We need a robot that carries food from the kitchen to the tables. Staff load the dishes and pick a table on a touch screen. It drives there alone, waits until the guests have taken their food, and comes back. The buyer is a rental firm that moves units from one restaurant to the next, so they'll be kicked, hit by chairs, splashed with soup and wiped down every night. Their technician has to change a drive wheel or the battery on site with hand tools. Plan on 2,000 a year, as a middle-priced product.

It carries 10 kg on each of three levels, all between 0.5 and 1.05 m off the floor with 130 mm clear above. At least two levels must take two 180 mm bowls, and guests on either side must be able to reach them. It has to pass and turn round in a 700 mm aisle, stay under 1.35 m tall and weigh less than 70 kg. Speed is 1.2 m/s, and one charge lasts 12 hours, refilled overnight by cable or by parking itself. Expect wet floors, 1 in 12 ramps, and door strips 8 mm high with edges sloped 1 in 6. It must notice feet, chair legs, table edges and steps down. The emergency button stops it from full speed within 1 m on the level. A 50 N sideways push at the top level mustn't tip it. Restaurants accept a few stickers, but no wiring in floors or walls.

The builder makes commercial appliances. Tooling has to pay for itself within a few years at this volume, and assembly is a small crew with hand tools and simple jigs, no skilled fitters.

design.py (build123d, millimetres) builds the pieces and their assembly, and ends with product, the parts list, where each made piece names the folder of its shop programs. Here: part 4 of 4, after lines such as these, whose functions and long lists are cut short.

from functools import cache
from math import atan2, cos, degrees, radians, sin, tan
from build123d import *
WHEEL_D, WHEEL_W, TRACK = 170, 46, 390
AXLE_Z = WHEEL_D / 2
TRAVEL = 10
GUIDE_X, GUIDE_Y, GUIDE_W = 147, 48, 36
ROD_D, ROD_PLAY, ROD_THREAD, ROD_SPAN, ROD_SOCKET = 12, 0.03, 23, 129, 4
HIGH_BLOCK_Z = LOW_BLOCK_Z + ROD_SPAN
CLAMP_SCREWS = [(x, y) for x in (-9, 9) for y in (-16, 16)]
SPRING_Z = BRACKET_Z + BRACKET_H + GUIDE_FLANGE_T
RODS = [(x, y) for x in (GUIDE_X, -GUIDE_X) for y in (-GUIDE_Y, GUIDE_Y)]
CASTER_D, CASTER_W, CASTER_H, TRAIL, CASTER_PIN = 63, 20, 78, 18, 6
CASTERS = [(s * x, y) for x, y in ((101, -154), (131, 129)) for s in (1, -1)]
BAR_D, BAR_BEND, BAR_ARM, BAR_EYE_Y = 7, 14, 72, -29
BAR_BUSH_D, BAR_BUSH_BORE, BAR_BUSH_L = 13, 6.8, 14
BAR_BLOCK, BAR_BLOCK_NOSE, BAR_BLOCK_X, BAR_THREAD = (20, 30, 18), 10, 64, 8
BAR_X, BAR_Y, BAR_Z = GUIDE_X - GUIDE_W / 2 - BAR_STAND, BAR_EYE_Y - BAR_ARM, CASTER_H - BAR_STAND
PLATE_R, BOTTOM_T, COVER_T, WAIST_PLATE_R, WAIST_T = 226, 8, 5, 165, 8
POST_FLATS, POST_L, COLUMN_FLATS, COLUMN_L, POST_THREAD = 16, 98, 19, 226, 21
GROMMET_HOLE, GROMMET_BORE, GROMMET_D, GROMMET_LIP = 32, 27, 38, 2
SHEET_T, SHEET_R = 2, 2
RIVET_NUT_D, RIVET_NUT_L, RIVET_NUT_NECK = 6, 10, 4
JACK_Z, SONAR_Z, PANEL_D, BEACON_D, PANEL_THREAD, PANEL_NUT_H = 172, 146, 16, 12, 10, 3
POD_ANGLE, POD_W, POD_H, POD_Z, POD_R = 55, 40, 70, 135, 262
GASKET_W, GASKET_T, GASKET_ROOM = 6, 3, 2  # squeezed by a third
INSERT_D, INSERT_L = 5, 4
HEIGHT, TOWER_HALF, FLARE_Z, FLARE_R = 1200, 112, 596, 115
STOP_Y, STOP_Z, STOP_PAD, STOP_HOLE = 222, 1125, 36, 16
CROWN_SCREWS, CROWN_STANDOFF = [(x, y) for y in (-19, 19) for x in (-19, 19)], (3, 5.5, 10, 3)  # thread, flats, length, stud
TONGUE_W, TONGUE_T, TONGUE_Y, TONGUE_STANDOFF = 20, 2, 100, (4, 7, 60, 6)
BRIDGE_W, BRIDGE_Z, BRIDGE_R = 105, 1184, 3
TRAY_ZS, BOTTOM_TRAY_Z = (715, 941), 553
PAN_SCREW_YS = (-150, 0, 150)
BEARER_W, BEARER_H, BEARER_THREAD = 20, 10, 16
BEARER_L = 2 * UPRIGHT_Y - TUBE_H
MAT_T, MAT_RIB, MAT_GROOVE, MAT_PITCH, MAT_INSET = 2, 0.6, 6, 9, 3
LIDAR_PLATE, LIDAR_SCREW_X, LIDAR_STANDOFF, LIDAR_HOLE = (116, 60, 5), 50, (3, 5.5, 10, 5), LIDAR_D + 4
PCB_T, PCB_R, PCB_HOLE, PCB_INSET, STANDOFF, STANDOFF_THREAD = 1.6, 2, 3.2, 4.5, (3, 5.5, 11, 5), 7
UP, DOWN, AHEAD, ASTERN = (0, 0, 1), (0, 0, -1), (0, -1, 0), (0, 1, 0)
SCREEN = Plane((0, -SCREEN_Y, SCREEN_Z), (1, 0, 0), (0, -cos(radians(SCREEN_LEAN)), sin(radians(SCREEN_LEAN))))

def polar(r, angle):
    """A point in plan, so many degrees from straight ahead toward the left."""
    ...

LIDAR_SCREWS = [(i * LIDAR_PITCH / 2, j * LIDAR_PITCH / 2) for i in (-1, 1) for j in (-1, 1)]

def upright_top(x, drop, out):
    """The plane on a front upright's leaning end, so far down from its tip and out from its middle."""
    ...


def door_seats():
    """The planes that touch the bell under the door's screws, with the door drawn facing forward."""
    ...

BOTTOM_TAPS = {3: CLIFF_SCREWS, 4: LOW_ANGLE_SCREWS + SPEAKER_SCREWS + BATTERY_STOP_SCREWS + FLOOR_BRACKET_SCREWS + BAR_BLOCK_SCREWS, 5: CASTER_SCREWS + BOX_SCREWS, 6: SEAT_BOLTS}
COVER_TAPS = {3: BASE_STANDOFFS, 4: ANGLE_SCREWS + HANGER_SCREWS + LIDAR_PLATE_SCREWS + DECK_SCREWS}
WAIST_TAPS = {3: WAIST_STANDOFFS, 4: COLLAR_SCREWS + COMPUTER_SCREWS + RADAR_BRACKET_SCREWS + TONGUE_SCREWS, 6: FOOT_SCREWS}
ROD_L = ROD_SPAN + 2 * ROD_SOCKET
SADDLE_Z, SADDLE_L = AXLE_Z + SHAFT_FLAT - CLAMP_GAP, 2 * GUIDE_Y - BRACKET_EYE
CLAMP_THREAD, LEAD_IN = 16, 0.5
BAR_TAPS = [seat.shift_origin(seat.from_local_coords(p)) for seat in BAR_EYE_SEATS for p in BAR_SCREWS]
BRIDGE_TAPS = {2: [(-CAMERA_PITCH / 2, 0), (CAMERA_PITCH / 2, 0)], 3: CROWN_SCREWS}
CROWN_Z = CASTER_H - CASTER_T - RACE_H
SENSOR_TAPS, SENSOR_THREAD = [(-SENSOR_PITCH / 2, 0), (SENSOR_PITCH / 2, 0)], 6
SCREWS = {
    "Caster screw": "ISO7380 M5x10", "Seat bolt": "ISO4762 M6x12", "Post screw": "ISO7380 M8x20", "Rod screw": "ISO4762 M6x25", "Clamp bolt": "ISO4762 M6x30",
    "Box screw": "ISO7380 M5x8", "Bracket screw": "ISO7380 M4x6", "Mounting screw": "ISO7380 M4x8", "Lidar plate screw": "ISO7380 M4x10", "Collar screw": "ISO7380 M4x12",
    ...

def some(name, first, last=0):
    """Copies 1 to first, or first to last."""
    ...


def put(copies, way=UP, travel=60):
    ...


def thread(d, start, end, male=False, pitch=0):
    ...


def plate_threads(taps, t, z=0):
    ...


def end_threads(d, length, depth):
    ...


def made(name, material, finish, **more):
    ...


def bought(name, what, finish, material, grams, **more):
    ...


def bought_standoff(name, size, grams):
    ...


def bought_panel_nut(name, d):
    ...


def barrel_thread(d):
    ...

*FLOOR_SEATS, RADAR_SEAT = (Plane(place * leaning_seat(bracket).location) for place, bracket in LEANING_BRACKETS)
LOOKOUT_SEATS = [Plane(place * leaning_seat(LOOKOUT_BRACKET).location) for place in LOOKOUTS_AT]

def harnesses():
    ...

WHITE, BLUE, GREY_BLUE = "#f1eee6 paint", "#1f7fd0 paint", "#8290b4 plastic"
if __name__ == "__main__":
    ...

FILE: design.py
    IVORY, BLACK, ZINC = "#f1eee6 plastic", "black plastic", "zinc steel"
    STEEL, SHEET, PROFILE = "mild steel S235", "galvanised steel DX51D", "aluminium 6061-T6"
    MOTOR = "6.5 inch brushless hub motor 48 V 150 W, 7 N m, with tyre, 6003 bearings, Hall sensors and 1024-line encoder"
    CASTER = "ball-race plate castor with 63 mm soft polyurethane wheel, 50 kg"
    DISPLAY = "7 inch Android touch screen 1024 x 600, 5 V 5 W"
    STOP = "emergency stop switch 16 mm, latching, normally closed, 3 A"
    BEHIND = tuple(-v for v in SCREEN.z_dir)
    LEANING, FOOT_STACK = upright_top(0, 0, 0).z_dir, ("Foot spacer", "Foot washer", "Foot bolt")
    WHEELS = (("left", 1, 1), ("right", 2, -1))
    SENSOR_THREADS = [thread(3, (x, y, 0), (x, y, SENSOR_THREAD)) for x, y in SENSOR_TAPS]
    DOOR_WAYS = [p.z_dir.rotate(Axis.Z, 180) for p in door_seats()]

    product = {
        "name": "Restaurant delivery robot",
        "yearly": 2000,
        "pieces": {
            **made("Bottom plate", STEEL, ZINC, threads=plate_threads(BOTTOM_TAPS, BOTTOM_T)),
            **made("Cover plate", STEEL, ZINC, threads=plate_threads(COVER_TAPS, COVER_T)),
            **made("Waist plate", STEEL, ZINC, threads=plate_threads(WAIST_TAPS, WAIST_T)),
            **made("Post", "free-cutting steel 11SMnPb30", ZINC, threads=end_threads(8, POST_L, POST_THREAD)),
            **made("Column", "free-cutting steel 11SMnPb30", ZINC, threads=end_threads(8, COLUMN_L, POST_THREAD)),
            **made("Guide rod", "steel C45", "chrome", threads=end_threads(6, ROD_L, ROD_THREAD)),
            **made("Rod block", PROFILE, "aluminium"),
            **made("Seat", STEEL, ZINC),
            **made("Motor bracket", PROFILE, "aluminium", threads=[thread(6, (x, y, SADDLE_Z), (x, y, SADDLE_Z - CLAMP_THREAD)) for x, y in CLAMP_SCREWS]
                   + [thread(4, p.origin, p.offset(-BAR_THREAD).origin) for p in BAR_TAPS]),
            **made("Roll bar", "spring steel", "blackened steel"),
            **made("Bar block", PROFILE, "aluminium"),
            **made("Shaft clamp", PROFILE, "aluminium"),
            **made("Spring guide", "acetal (POM)", "white plastic"),
            **made("Spring", "spring steel", "blackened steel"),
            **made("Travel stop", "rubber NBR", "black rubber"),
            **made("Battery box", SHEET, ZINC),
            **made("Battery pad", "foam", "dark grey plastic"),
            **made("Skirt bracket", SHEET, ZINC),
            **made("Battery stop", SHEET, ZINC, folder="skirt_bracket"),
            **made("Side bracket", SHEET, ZINC),
            **made("Sensor bracket", SHEET, ZINC),
            **made("Lookout bracket", SHEET, ZINC),
            **made("Radar bracket", SHEET, ZINC),
            **made("Lidar plate", "aluminium 5052-H32", "aluminium"),
            **made("Slot roof", "aluminium 5052-H32", "black paint"),
            **made("Dock contact", "brass C360", "nickel"),
            **made("Front skirt", "ABS", WHITE),
            **made("Rear skirt", "ABS", WHITE),
            **made("Sill", "ABS", IVORY),
            **made("Red window", "PC", "#6e0d12 plastic"),
            **made("Skirt oval", "ABS", "white plastic"),
            **made("Switch pod", "ABS", IVORY),
            **made("Wheel cover", "ABS", "#3c3f47 plastic"),
            **made("Light ring", "PC", "#19e08c plastic"),
            **made("Hub cap", "ABS", "#d8d6d2 plastic"),
            **made("Deck", "ABS", IVORY),
            **made("Light arc", "PC", "#1020f0 plastic"),
            **made("Bell", "ABS", BLUE),
            **made("Service door", "ABS", BLUE),
            **made("Collar", "ABS", BLUE),
            **made("Oval cap", "ABS", IVORY),
            **made("Upright", STEEL, ZINC),
            **made("Rung", SHEET, ZINC),
            **made("Bearer", STEEL, WHITE, threads=[thread(5, (0, s * BEARER_L / 2, 0), (0, s * (BEARER_L / 2 - BEARER_THREAD), 0)) for s in (-1, 1)]
                   + plate_threads({3: [(0, y) for y in PAN_SCREW_YS]}, BEARER_H, -BEARER_H / 2)),
            **made("Roof bridge", SHEET, ZINC, threads=plate_threads(BRIDGE_TAPS, SHEET_T, BRIDGE_Z)),
            **made("Front liner", "ABS", WHITE),
            **made("Rear liner", "ABS", WHITE),
            **made("Front skin", "ABS", WHITE),
            **made("Rear skin", "ABS", WHITE),
            **made("Head cover", "ABS", WHITE),
            **made("Hatch", "ABS", WHITE),
            **made("Sensor window", "PC", BLACK),
            **made("Crown pane", "PC", BLACK),
            **made("Tray", "ABS", IVORY),
            **made("Tray pan", "aluminium 5052-H32", WHITE),
            **made("Bottom tray", "ABS", IVORY),
            **made("Tray mat", "silicone", GREY_BLUE),
            **made("Round mat", "silicone", GREY_BLUE),
            **made("Power board", "FR4", "green plastic"),
            **made("Control board", "FR4", "green plastic"),
            **made("Drive board", "FR4", "green plastic"),
            **made("Waist board", "FR4", "green plastic"),
            **made("Head board", "FR4", "green plastic"),
            **made("Sensor board", "FR4", "green plastic"),
            **bought("Motor stator", MOTOR, "steel", "steel", 930),
            **bought("Motor winding", MOTOR, "copper", "copper", 420),
            **bought("Motor rotor", MOTOR, "blackened steel", "steel", 1450),
            **bought("Motor cover", MOTOR, "black paint", "aluminium", 160),
            **bought("Tyre", MOTOR, "black rubber", "rubber", 480),
            **bought("Bearing inner ring", MOTOR, "steel", "steel", 14),
            **bought("Bearing outer ring", MOTOR, "steel", "steel", 25),
            **bought("Caster plate", CASTER, ZINC, "steel", 100),
            **bought("Caster fork", CASTER, ZINC, "steel", 75),
            **bought("Caster wheel", CASTER, "grey plastic", "PA6", 95),
            **bought("Bush", "linear ball bush LM12LUU 12 x 21 x 57, sealed at both ends", "steel", "steel", 80),
            **bought("Bar bush", f"slit rubber bush {BAR_D} x {BAR_BUSH_D} x {BAR_BUSH_L}, 80 Shore A", "black rubber", "rubber", 1.7),
            **bought("Battery", "lithium-ion battery pack 48 V 12 Ah with protection board, fuse, thermistor and XT60 socket", "#2450a0 plastic", "PVC", 3900),
            **bought("Computer", "fanless navigation computer 12 V 10 W with wireless LAN, line input and audio amplifier", "dark grey paint", "aluminium", 320),
            **bought("Lidar", "scanning lidar 76 x 41, 5 V 2.5 W", BLACK, "ABS", 190, threads=[thread(3, (x, y, 0), (x, y, 7)) for x, y in LIDAR_SCREWS]),
            **bought("Floor sensor", "infrared time-of-flight distance sensor, 2 degree beam, 5 V 0.2 W", BLACK, "ABS", 8, threads=SENSOR_THREADS),
            **bought("Cliff sensor", "infrared cliff sensor, 20 to 200 mm, 5 V 0.1 W", BLACK, "ABS", 4),
            **bought("Radar", "60 GHz obstacle radar module, 120 x 120 degrees, 5 V 1.5 W", BLACK, "ABS", 25, threads=SENSOR_THREADS),
            **bought("Sonar", "ultrasonic distance sensor M16 x 1, 5 V 0.1 W", BLACK, "ABS", 6, threads=barrel_thread(PANEL_D)),
            **bought("Beacon receiver", "infrared receiver M12 x 1 for the dock's beacon, 5 V 0.05 W", BLACK, "ABS", 3, threads=barrel_thread(BEACON_D)),
            **bought("Ceiling camera", "infrared USB camera module with 8 infrared LEDs, 120 degrees, 5 V 2 W", BLACK, "ABS", 16),
            **bought("Speaker", "boxed loudspeaker 8 ohm 3 W", BLACK, "ABS", 70),
            **bought("Microphone", "electret microphone capsule 6 x 2.7", "aluminium", "aluminium", 0.3),
            **bought("Screen glass", DISPLAY, BLACK, "glass", 34),
            **bought("Screen module", DISPLAY, "#3558e0 plastic", "glass", 210),
            **bought("Bumper", "self-adhesive hollow safety edge 12 x 20 with tape switch, 24 V 30 mA", "#3a3830 plastic", "rubber EPDM", 85),
            **bought("LED strip", "self-adhesive side-bend LED strip, blue, 12 V 2.4 W", "white plastic", "PET", 8),
            **bought("LED ring", "self-adhesive LED ring 120 mm, green, 12 V 1.8 W, with JST PH socket", "white plastic", "aluminium", 10),
            **bought("Stop switch", STOP, "yellow plastic", "PA6", 12, threads=[thread(STOP_HOLE, (0, 0, 0), (0, 0, -12), True, 1)]),
            **bought("Stop mushroom", STOP, "red plastic", "PA6", 5),
            **bought_panel_nut("Stop nut", STOP_HOLE),
            **bought("Charge jack", "keyed charging inlet GX16, 2 pins, 125 V 7 A", "nickel", "zinc", 12, threads=barrel_thread(PANEL_D)),
            **bought_panel_nut("Jack nut", PANEL_D),
            **bought_panel_nut("Sonar nut", PANEL_D),
            **bought_panel_nut("Beacon nut", BEACON_D),
            **bought_standoff("Standoff", STANDOFF, 2.1),
            **bought_standoff("Lidar standoff", LIDAR_STANDOFF, 1.9),
            **bought_standoff("Crown standoff", CROWN_STANDOFF, 1.8),
            **bought_standoff("Tongue standoff", TONGUE_STANDOFF, 20),
            **bought("Grommet", f"rubber grommet for a {GROMMET_HOLE} hole in {COVER_T} mm plate", "black rubber", "rubber", 4),
            **bought("Waist grommet", f"rubber grommet for a {GROMMET_HOLE} hole in {WAIST_T} mm plate", "black rubber", "rubber", 5),
            **bought("Foot spacer", "steel spacer 10 x 6.4 x 13", ZINC, "steel", 4.7),
            **bought("Bearer spacer", "steel spacer 8 x 5.3 x 13", ZINC, "steel", 2.9),
            **bought("Rivet nut", "blind rivet nut M4, 6 x 10, flush head", ZINC, "steel", 1.2, threads=[thread(4, (0, 0, -RIVET_NUT_NECK), (0, 0, -RIVET_NUT_L))]),
            **bought("Cap grommet", "rubber grommet, 2.4 bore, for a 6.5 hole in 2.5 mm wall", "black rubber", "rubber", 0.4),
            # Beads, plugs, band and gasket keep spills off the waist and the base
            **bought("Seam bead", "bead of polyurethane sealant", IVORY, "TPU", 1),
            **bought("Well plug", "silicone blanking plug 17 x 8", IVORY, "silicone", 2),
            **bought("Spill seal", "self-adhesive closed-cell silicone foam tape 22 x 2", IVORY, "foam", 8),
            **bought("Door gasket", f"self-adhesive closed-cell EPDM foam tape {GASKET_W} x {GASKET_T}", "black rubber", "foam", 2),
            **bought("Limiter", "steel compression limiter sleeve 11 x 8.4 x 2.5", ZINC, "steel", 0.8),
            **bought("Tie mount", "self-adhesive cable tie mount 19 x 19", "white plastic", "PA6", 1),
            **bought("Plug clip", "self-adhesive holder clip for a 7 x 7 plug housing", "white plastic", "PA6", 1),
            **bought("Screw cap", "push-in cover cap 8 mm", "white plastic", "LDPE", 0.1),
            "Main switch": {"bought": "SWITCH rocker"},
            "Release switch": {"bought": "SWITCH rocker"},
            "Lookout nut": {"bought": "ISO4032 M4"},
            "Foot washer": {"bought": "ISO7089 M6"},
            "Deck washer": {"bought": "ISO7089 M4"},
            "Contact nut": {"bought": "ISO4035 M5"},
            "Door insert": {"bought": f"INSERT M4x{INSERT_L}"},
            **{name: {"bought": size} for name, size in SCREWS.items()},
        },
        "bodies": {
            "chassis": ["Bottom plate-1"],
            **{f"{side} carriage": [f"Motor bracket-{k}", f"Shaft clamp-{k}", f"Motor stator-{k}", f"Motor winding-{k}", *some("Bearing inner ring", 2 * k - 1, 2 * k),
                                    *some("Bush", 2 * k - 1, 2 * k), *some("Clamp bolt", 4 * k - 3, 4 * k), *some("Spring guide", 2 * k - 1, 2 * k),
                                    *some("Travel stop", 2 * k + 3, 2 * k + 4), f"Bar block-{k}", f"Bar bush-{k}", *some("Bar screw", 2 * k - 1, 2 * k)] for side, k, _ in WHEELS},
            **{f"{side} wheel": [f"Motor rotor-{k}", f"Motor cover-{k}", f"Tyre-{k}", *some("Bearing outer ring", 2 * k - 1, 2 * k)] for side, k, _ in WHEELS},
            **{f"fork {k}": [f"Caster fork-{k}"] for k in range(1, 5)},
            **{f"roller {k}": [f"Caster wheel-{k}"] for k in range(1, 5)},
        },
        "joins": [
            *[[f"Bush-{k + 1}", f"Motor bracket-{k // 2 + 1}", "glue"] for k in range(4)],  # retaining compound
            *[[f"Bar bush-{k}", f"Bar block-{k}", "press"] for k in range(1, 5)],
            *[[name, "Bell-1", "press"] for name in some("Door insert", 8)],
            *[[name, "Bottom tray-1", "press"] for name in some("Well plug", 4)],
            *[[name, "Front liner-1", "press"] for name in some("Screw cap", 6)],
            *[[name, "Rear liner-1", "press"] for name in some("Screw cap", 7, 12)],
            *[[f"Rivet nut-{k + 1}", f"Side bracket-{k // 2 + 1}", "crimp"] for k in range(4)],
            *[[f"Rivet nut-{k + 5}", f"Upright-{k // 2 + 1}", "crimp"] for k in range(8)],
            *[[f"Hub cap-{k // 3 + 1}", f"Cap grommet-{k + 1}", "press"] for k in range(6)],
            # Flat backs are bonded with acrylic tape; the rims of pod, light rings and light arc, and the microphones, with adhesive
            *[[name, "Front skirt-1", "glue"] for name in ("Red window-1", "Red window-2", "Skirt oval-1", "Bumper-1")],
            *[[f"{name}-{k}", f"Wheel cover-{k}", "glue"] for name in ("LED ring", "Light ring") for k in (1, 2)],
            *[[f"Tie mount-{k}", "Cover plate-1" if k > 2 else "Battery box-1", "glue"] for k in range(1, 8)],
            *[[name, "Rear liner-1", "glue"] for name in some("Sensor window", 3)],
            *[[name, "Head cover-1", "glue"] for name in ("Screen glass-1", "Microphone-1", "Microphone-2")],
            *[[name, liner_copy, "glue"] for name in some("Seam bead", 2) for liner_copy in ("Front liner-1", "Rear liner-1")],
            ["Switch pod-1", "Rear skirt-1", "glue"], ["Oval cap-1", "Bell-1", "glue"], ["LED strip-1", "Deck-1", "glue"], ["Light arc-1", "Deck-1", "glue"],
            ["Battery pad-1", "Battery-1", "glue"], ["Plug clip-1", "Cover plate-1", "glue"], ["Spill seal-1", "Bottom tray-1", "glue"], ["Door gasket-1", "Service door-1", "glue"],
            ["Main switch-1", "Switch pod-1", "snap"], ["Release switch-1", "Switch pod-1", "snap"],
            ["Tray-1", "Tray pan-1", "rests"], ["Tray-2", "Tray pan-2", "rests"],
            ["Tray mat-1", "Tray-1", "rests"], ["Tray mat-2", "Tray-2", "rests"], ["Round mat-1", "Bottom tray-1", "rests"],
        ],
        "joints": [
            # A bump presses a wheel up; its springs press it down into a dip while the casters carry the body
            *[{"name": f"{side} suspension", "type": "slide", "on": "chassis", "moves": f"{side} carriage", "at": [s * GUIDE_X, 0, AXLE_Z], "axis": UP,
               "range": [-TRAVEL, TRAVEL], "holds_by": "load"} for side, _, s in WHEELS],
            *[{"name": f"{side} wheel", "type": "hinge", "on": f"{side} carriage", "moves": f"{side} wheel", "at": [s * TRACK / 2, 0, AXLE_Z], "axis": [1, 0, 0]} for side, _, s in WHEELS],
            *[{"name": f"swivel {k}", "type": "hinge", "on": "chassis", "moves": f"fork {k}", "at": [x, y, CROWN_Z], "axis": UP} for k, (x, y) in enumerate(CASTERS, 1)],
            *[{"name": f"caster {k}", "type": "hinge", "on": f"fork {k}", "moves": f"roller {k}", "at": [x, y + TRAIL, CASTER_D / 2], "axis": [1, 0, 0]} for k, (x, y) in enumerate(CASTERS, 1)],
        ],
        "stops": [stop for side, k, _ in WHEELS for stop in (
            {"joint": f"{side} suspension", "at": -TRAVEL, "between": [f"Motor bracket-{k}", f"Travel stop-{2 * k}"]},
            {"joint": f"{side} suspension", "at": TRAVEL, "between": [f"Travel stop-{2 * k + 4}", f"Rod block-{k + 2}"]})],
        "springs": [{"copy": f"Spring-{k}", "from": ["left carriage" if x > 0 else "right carriage", [x, y, SPRING_Z]], "to": ["chassis", [x, y, HIGH_BLOCK_Z]]} for k, (x, y) in enumerate(RODS, 1)]
        + [{"copy": "Roll bar-1", "from": ["left carriage", [BAR_X, BAR_EYE_Y, BAR_Z]], "to": ["right carriage", [-BAR_X, BAR_EYE_Y, BAR_Z]]}],
        "drives": [{"joint": f"{side} wheel", "by": [f"Motor stator-{k}", f"Motor rotor-{k}"], "rated": 7, "peak": 18, "speed": 810, "brake": False} for side, k, _ in WHEELS],
        "rolls": {"along": AHEAD, "wheels": [["left wheel", "Tyre-1"], ["right wheel", "Tyre-2"], *[[f"caster {k}", f"Caster wheel-{k}"] for k in range(1, 5)]]},
        "tools": [{"on": name, "at": [0, 0, z + MAT_T], "payload_kg": 10} for name, z in zip(("Bottom tray-1", "Tray-1", "Tray-2"), (BOTTOM_TRAY_Z, *TRAY_ZS))],
        "carries": [{"on": [name], "newtons": 100} for name in ("Bottom tray-1", "Tray-1", "Tray-2")],
        "spec": {"size": [500, 500, HEIGHT], "grams": 60000, "volts": 48, "watts": 40, "run_hours": 12},
        # In service the door in the bell opens the way to fuses, battery plug and boards, and a drive unit comes out downward on its four
        # seat bolts once the roll bar is drawn out of it. A skirt slides off once the wheel covers are slackened and its two screws underneath are out.
        "order": [
            {"put": ["Bottom plate-1"]},
            put(some("Post", 5)), put(some("Floor screw", 5), DOWN),
            *[step for k, p in enumerate(FLOOR_SEATS, 1) for step in (
                {"group": f"floor sensor {k}", "steps": [{"put": [f"Sensor bracket-{k}"]}, put(f"Floor sensor-{k}", p.z_dir), put(some("Sensor screw", 2 * k - 1, 2 * k), -p.z_dir)]},
                put(f"@floor sensor {k}", DOWN))],
            put(some("Bracket screw", 9, 12), DOWN), put(some("Cliff sensor", 4), DOWN), put(some("Sensor screw", 11, 18), DOWN),
            put(some("Sill", 2), DOWN), put(some("Sill screw", 4)),
            put(some("Speaker", 2)), put(some("Mounting screw", 4)),
            put(["Battery box-1", *some("Battery stop", 3, 4)], UP, 120), put(some("Box screw", 4) + some("Service screw", 3, 4)),
            {"group": "battery", "steps": [{"put": ["Battery-1"]}, put("Battery pad-1")]},
            put("@battery", AHEAD, 340), put(some("Battery stop", 2), AHEAD), put(some("Service screw", 2)),
            *[put(f"Tie mount-{k}", (s, 0, 0), 30) for _, k, s in WHEELS],
            # Each drive unit is closed on the bench: the upper rod screws catch by 10 before they draw the springs in
            *[step for side, k, s in WHEELS for step in (
                {"group": f"{side} carriage", "steps": [
                    {"put": [f"Motor bracket-{k}"]}, put(some("Bush", 2 * k - 1, 2 * k), UP, 80),
                    put([f"Motor stator-{k}", f"Motor winding-{k}", f"Motor rotor-{k}", f"Motor cover-{k}", f"Tyre-{k}",
                         *some("Bearing inner ring", 2 * k - 1, 2 * k), *some("Bearing outer ring", 2 * k - 1, 2 * k)], UP, 130),
                    put(f"Shaft clamp-{k}"), put(some("Clamp bolt", 4 * k - 3, 4 * k)),
                    put(f"Bar block-{k}", (-s, 0, 0)), put(some("Bar screw", 2 * k - 1, 2 * k), (-s, 0, 0)), put(f"Bar bush-{k}", (0, -s, 0))]},
                {"group": f"{side} drive", "steps": [
                    {"put": [f"Seat-{k}"]}, put(f"Rod block-{k}"), put(some("Guide rod", 2 * k - 1, 2 * k)), put(some("Rod screw", 2 * k - 1, 2 * k), DOWN),
                    put(some("Travel stop", 2 * k - 1, 2 * k), UP, 150), put(f"@{side} carriage", UP, 200), put(some("Spring guide", 2 * k - 1, 2 * k), UP, 90),
                    put(some("Travel stop", 2 * k + 3, 2 * k + 4)), put(some("Spring", 2 * k - 1, 2 * k), UP, 90), put(f"Rod block-{k + 2}"), put(some("Rod screw", 2 * k + 3, 2 * k + 4))]},
                put(f"@{side} drive", DOWN, 200))],
            put(some("Seat bolt", 8), DOWN),
            {"group": "roll bar", "steps": [{"put": ["Roll bar-1"]}, {"put": some("Bar block", 3, 4), "along": "Roll bar-1"}, {"put": some("Bar bush", 3, 4), "along": "Roll bar-1"}]},
            {"put": ["@roll bar"], "path": [[0, -18, 0], [0, 0, -100]]}, put(some("Bar screw", 5, 8), DOWN),
            *[put([f"Caster plate-{k}", f"Caster fork-{k}", f"Caster wheel-{k}"], DOWN) for k in range(1, 5)], put(some("Caster screw", 16), DOWN),
            {"group": "lidar", "steps": [{"put": ["Lidar-1"]}, put(some("Lidar standoff", 4), DOWN), put("Lidar plate-1", DOWN), put(some("Lidar screw", 4), DOWN)]},
            {"group": "cover", "steps": [{"put": ["Cover plate-1"]}, put("Plug clip-1", DOWN), put(some("Standoff", 16) + some("Grommet", 7) + some("Tie mount", 3, 7)),
                                         put(some("Column", 4)), put(some("Post screw", 6, 9), DOWN), put("@lidar", DOWN), put(some("Lidar plate screw", 2), DOWN)]},
            put("@cover"), put(some("Post screw", 5)),
            put(some("Side bracket", 2) + some("Skirt bracket", 4)), put(some("Bracket screw", 8)),
            *[put(some("Rivet nut", 2 * k - 1, 2 * k), (s, 0, 0)) for _, k, s in WHEELS],
            put(["Power board-1", "Control board-1", "Drive board-1", "Drive board-2"]), put(some("Board screw", 16)),
            {"group": "deck", "steps": [{"put": ["Deck-1"]}, put("LED strip-1"), put("Light arc-1")]},
            put("@deck", UP, 260), put(some("Deck washer", 5)), put(some("Mounting screw", 5, 9)),
            *[{"group": f"lookout {k}", "steps": [{"put": [f"Lookout bracket-{k}"]}, put(f"Floor sensor-{k + 2}", p.z_dir), put(some("Sensor screw", 2 * k + 5, 2 * k + 6), -p.z_dir)]}
              for k, p in enumerate(LOOKOUT_SEATS, 1)],
            {"group": "slot roof", "steps": [{"put": ["Slot roof-1"]}, put("@lookout 1"), put("@lookout 2"), put(some("Mounting screw", 12, 15), DOWN), put(some("Lookout nut", 4))]},
            put("@slot roof", UP, 200), put(some("Roof screw", 3)),
            {"group": "front skirt", "steps": [
                {"put": ["Front skirt-1"]}, put(some("Skirt bracket", 5, 6), ASTERN), put(some("Skirt screw", 2), ASTERN),
                put(["Red window-1", "Red window-2", "Skirt oval-1"], AHEAD), put("Bumper-1", AHEAD, 120)]},
            {"group": "rear skirt", "steps": [
                {"put": ["Rear skirt-1"]}, put(some("Skirt bracket", 7, 8), AHEAD), put(some("Skirt screw", 3, 4), AHEAD),
                put(["Dock contact-1", "Dock contact-2", "Charge jack-1", "Sonar-1", "Beacon receiver-1"], ASTERN),
                put(["Contact nut-1", "Contact nut-2", "Jack nut-1", "Sonar nut-1", "Beacon nut-1"], AHEAD), put(some("Contact nut", 3, 4), AHEAD),
                put("Switch pod-1", (*polar(1, 180 + POD_ANGLE), 0)), put(["Main switch-1", "Release switch-1"], (*polar(1, 180 + POD_ANGLE), 0))]},
            put("@front skirt", AHEAD, 260), put("@rear skirt", ASTERN, 260),
            put(some("Service screw", 5, 8), DOWN),
            *[put(copies, (s, 0, 0)) for _, k, s in WHEELS
              for copies in (f"Wheel cover-{k}", some("Cap grommet", 3 * k - 2, 3 * k), some("Wheel cover screw", 2 * k - 1, 2 * k), f"LED ring-{k}", f"Light ring-{k}", f"Hub cap-{k}")],
            {"group": "radar", "steps": [{"put": ["Radar bracket-1"]}, put("Radar-1", RADAR_SEAT.z_dir), put(some("Sensor screw", 5, 6), -RADAR_SEAT.z_dir)]},
            {"group": "waist", "steps": [
                {"put": ["Waist plate-1"]}, put(some("Standoff", 17, 20) + some("Tongue standoff", 2)), put("Waist grommet-1"), put(some("Post", 6, 9)), put(some("Post screw", 14, 17), DOWN),
                put("@radar", DOWN), put(some("Bracket screw", 13, 14), DOWN)]},
            put("@waist"), put(some("Post screw", 10, 13)),
            put(["Waist board-1", "Computer-1"]), put(some("Board screw", 17, 20) + some("Mounting screw", 10, 11)),
            {"group": "bell", "steps": [{"put": ["Bell-1"]}, put("Oval cap-1", AHEAD), *[put(f"Door insert-{k}", way) for k, way in enumerate(DOOR_WAYS, 1)]]},
            put("@bell", UP, 320), put("Collar-1", UP, 130), put(some("Collar screw", 4)),
            {"group": "door", "steps": [{"put": ["Service door-1"]}, put("Door gasket-1", AHEAD, 120)]},
            put("@door", ASTERN, 120), *[put(f"Door screw-{k}", way) for k, way in enumerate(DOOR_WAYS, 1)],
            put(some("Upright", 3, 4), UP, 130), *[put(some(name, 5, 8)) for name in FOOT_STACK],
            put(some("Bearer spacer", 5, 8), ASTERN), put(some("Rivet nut", 9, 12), LEANING.rotate(Axis.Z, 180)),
            {"group": "rear liner", "steps": [
                {"put": ["Rear liner-1"]}, put(some("Sensor window", 3), AHEAD), put(some("Sensor board", 3), ASTERN), put(some("Boss screw", 5, 10), ASTERN)]},
            {"put": ["@rear liner"], "path": [[0, -12, 0], [0, 0, 25], [0, -400, 0]]}, put(some("Rung", 3, 4), ASTERN), put(some("Rung screw", 5, 8), ASTERN),
            put(some("Bearer", 4), AHEAD, 460), put(some("Bearer bolt", 5, 8), ASTERN),
            {"group": "front liner", "steps": [{"put": ["Front liner-1"]}, put("Head board-1", AHEAD), put(some("Boss screw", 4), AHEAD)]},
            put("@front liner", AHEAD, 260),
            {"put": some("Upright", 2), "path": [[0, -39, 62], [0, -260, 0]]},
            *[{"put": some(name, 4), "path": [[0, 0, 150], [400, 0, 0]]} for name in FOOT_STACK],
            put(some("Bearer spacer", 4), AHEAD), put(some("Rivet nut", 5, 8), LEANING),
            put(some("Rung", 2), AHEAD), put(some("Bearer bolt", 4) + some("Rung screw", 4), AHEAD),
            put("Roof bridge-1", UP, 200), put(some("Bridge screw", 4), LEANING), put(some("Bridge screw", 5, 8), LEANING.rotate(Axis.Z, 180)),
            put(some("Crown standoff", 4)), put("Ceiling camera-1"), put(some("Camera screw", 2)),
            {"put": some("Seam bead", 2), "in_place": "poured"},
            {"group": "rear skin", "steps": [{"put": ["Rear skin-1"]}, put(["Stop switch-1", "Stop mushroom-1"], ASTERN), put("Stop nut-1", AHEAD)]},
            {"group": "head", "steps": [{"put": ["Head cover-1"]}, put(["Screen glass-1", "Screen module-1"], SCREEN.z_dir), put(some("Microphone", 2), BEHIND)]},
            put("@rear skin", ASTERN, 260), put(some("Skin screw", 7, 12), AHEAD, 30), put(some("Screw cap", 7, 12), AHEAD, 30),
            put("Front skin-1", AHEAD, 260), put(some("Skin screw", 6), ASTERN, 30), put(some("Screw cap", 6), ASTERN, 30),
            put(some("Tongue screw", 2)), put("Crown pane-1"), put(some("Pane screw", 4)),
            put("@head", SCREEN.z_dir, 100), put(some("Skin screw", 15, 16), BEHIND, 30),
            put("Hatch-1", AHEAD), put(some("Skin screw", 13, 14), ASTERN, 30),
            {"group": "bottom tray", "steps": [{"put": ["Bottom tray-1"]}, {"put": ["Spill seal-1"], "in_place": "wound"}]},
            {"put": ["@bottom tray"], "path": [[0, 0, 50], [400, 0, 0]]}, put(some("Limiter", 4), UP, 50), put(some("Post screw", 18, 21), UP, 70), put(some("Well plug", 4), UP, 30),
            *[step for k in (1, 2) for step in ({"put": [f"Tray pan-{k}"], "path": [[0, 0, 4], [450, 0, 0]]}, put(some("Pan screw", 6 * k - 5, 6 * k), UP, 30),
                                                {"put": [f"Tray-{k}"], "path": [[0, 0, 4], [450, 0, 0]]})],
            *[{"put": [name], "path": [[0, 0, 20], [450, 0, 0]]} for name in ("Round mat-1", "Tray mat-1", "Tray mat-2")],
        ],
        "show": [
            {"light": True, "move": {"roll": 500}, "seconds": 1.6},
            {"move": {"roll": 600, "left suspension": TRAVEL, "right suspension": TRAVEL}, "seconds": 0.5},
            {"move": {"roll": 700, "left suspension": 0, "right suspension": 0}, "seconds": 0.5},
            {"light": False, "seconds": 0.4},
            {"light": True, "seconds": 0.4},
            {"move": {"roll": 600, **{f"swivel {k}": 180 if x > 0 else -180 for k, (x, _) in enumerate(CASTERS, 1)}}, "seconds": 1},
            {"move": {"roll": 0}, "seconds": 1.8},
        ],
        "harnesses": harnesses(),
    }
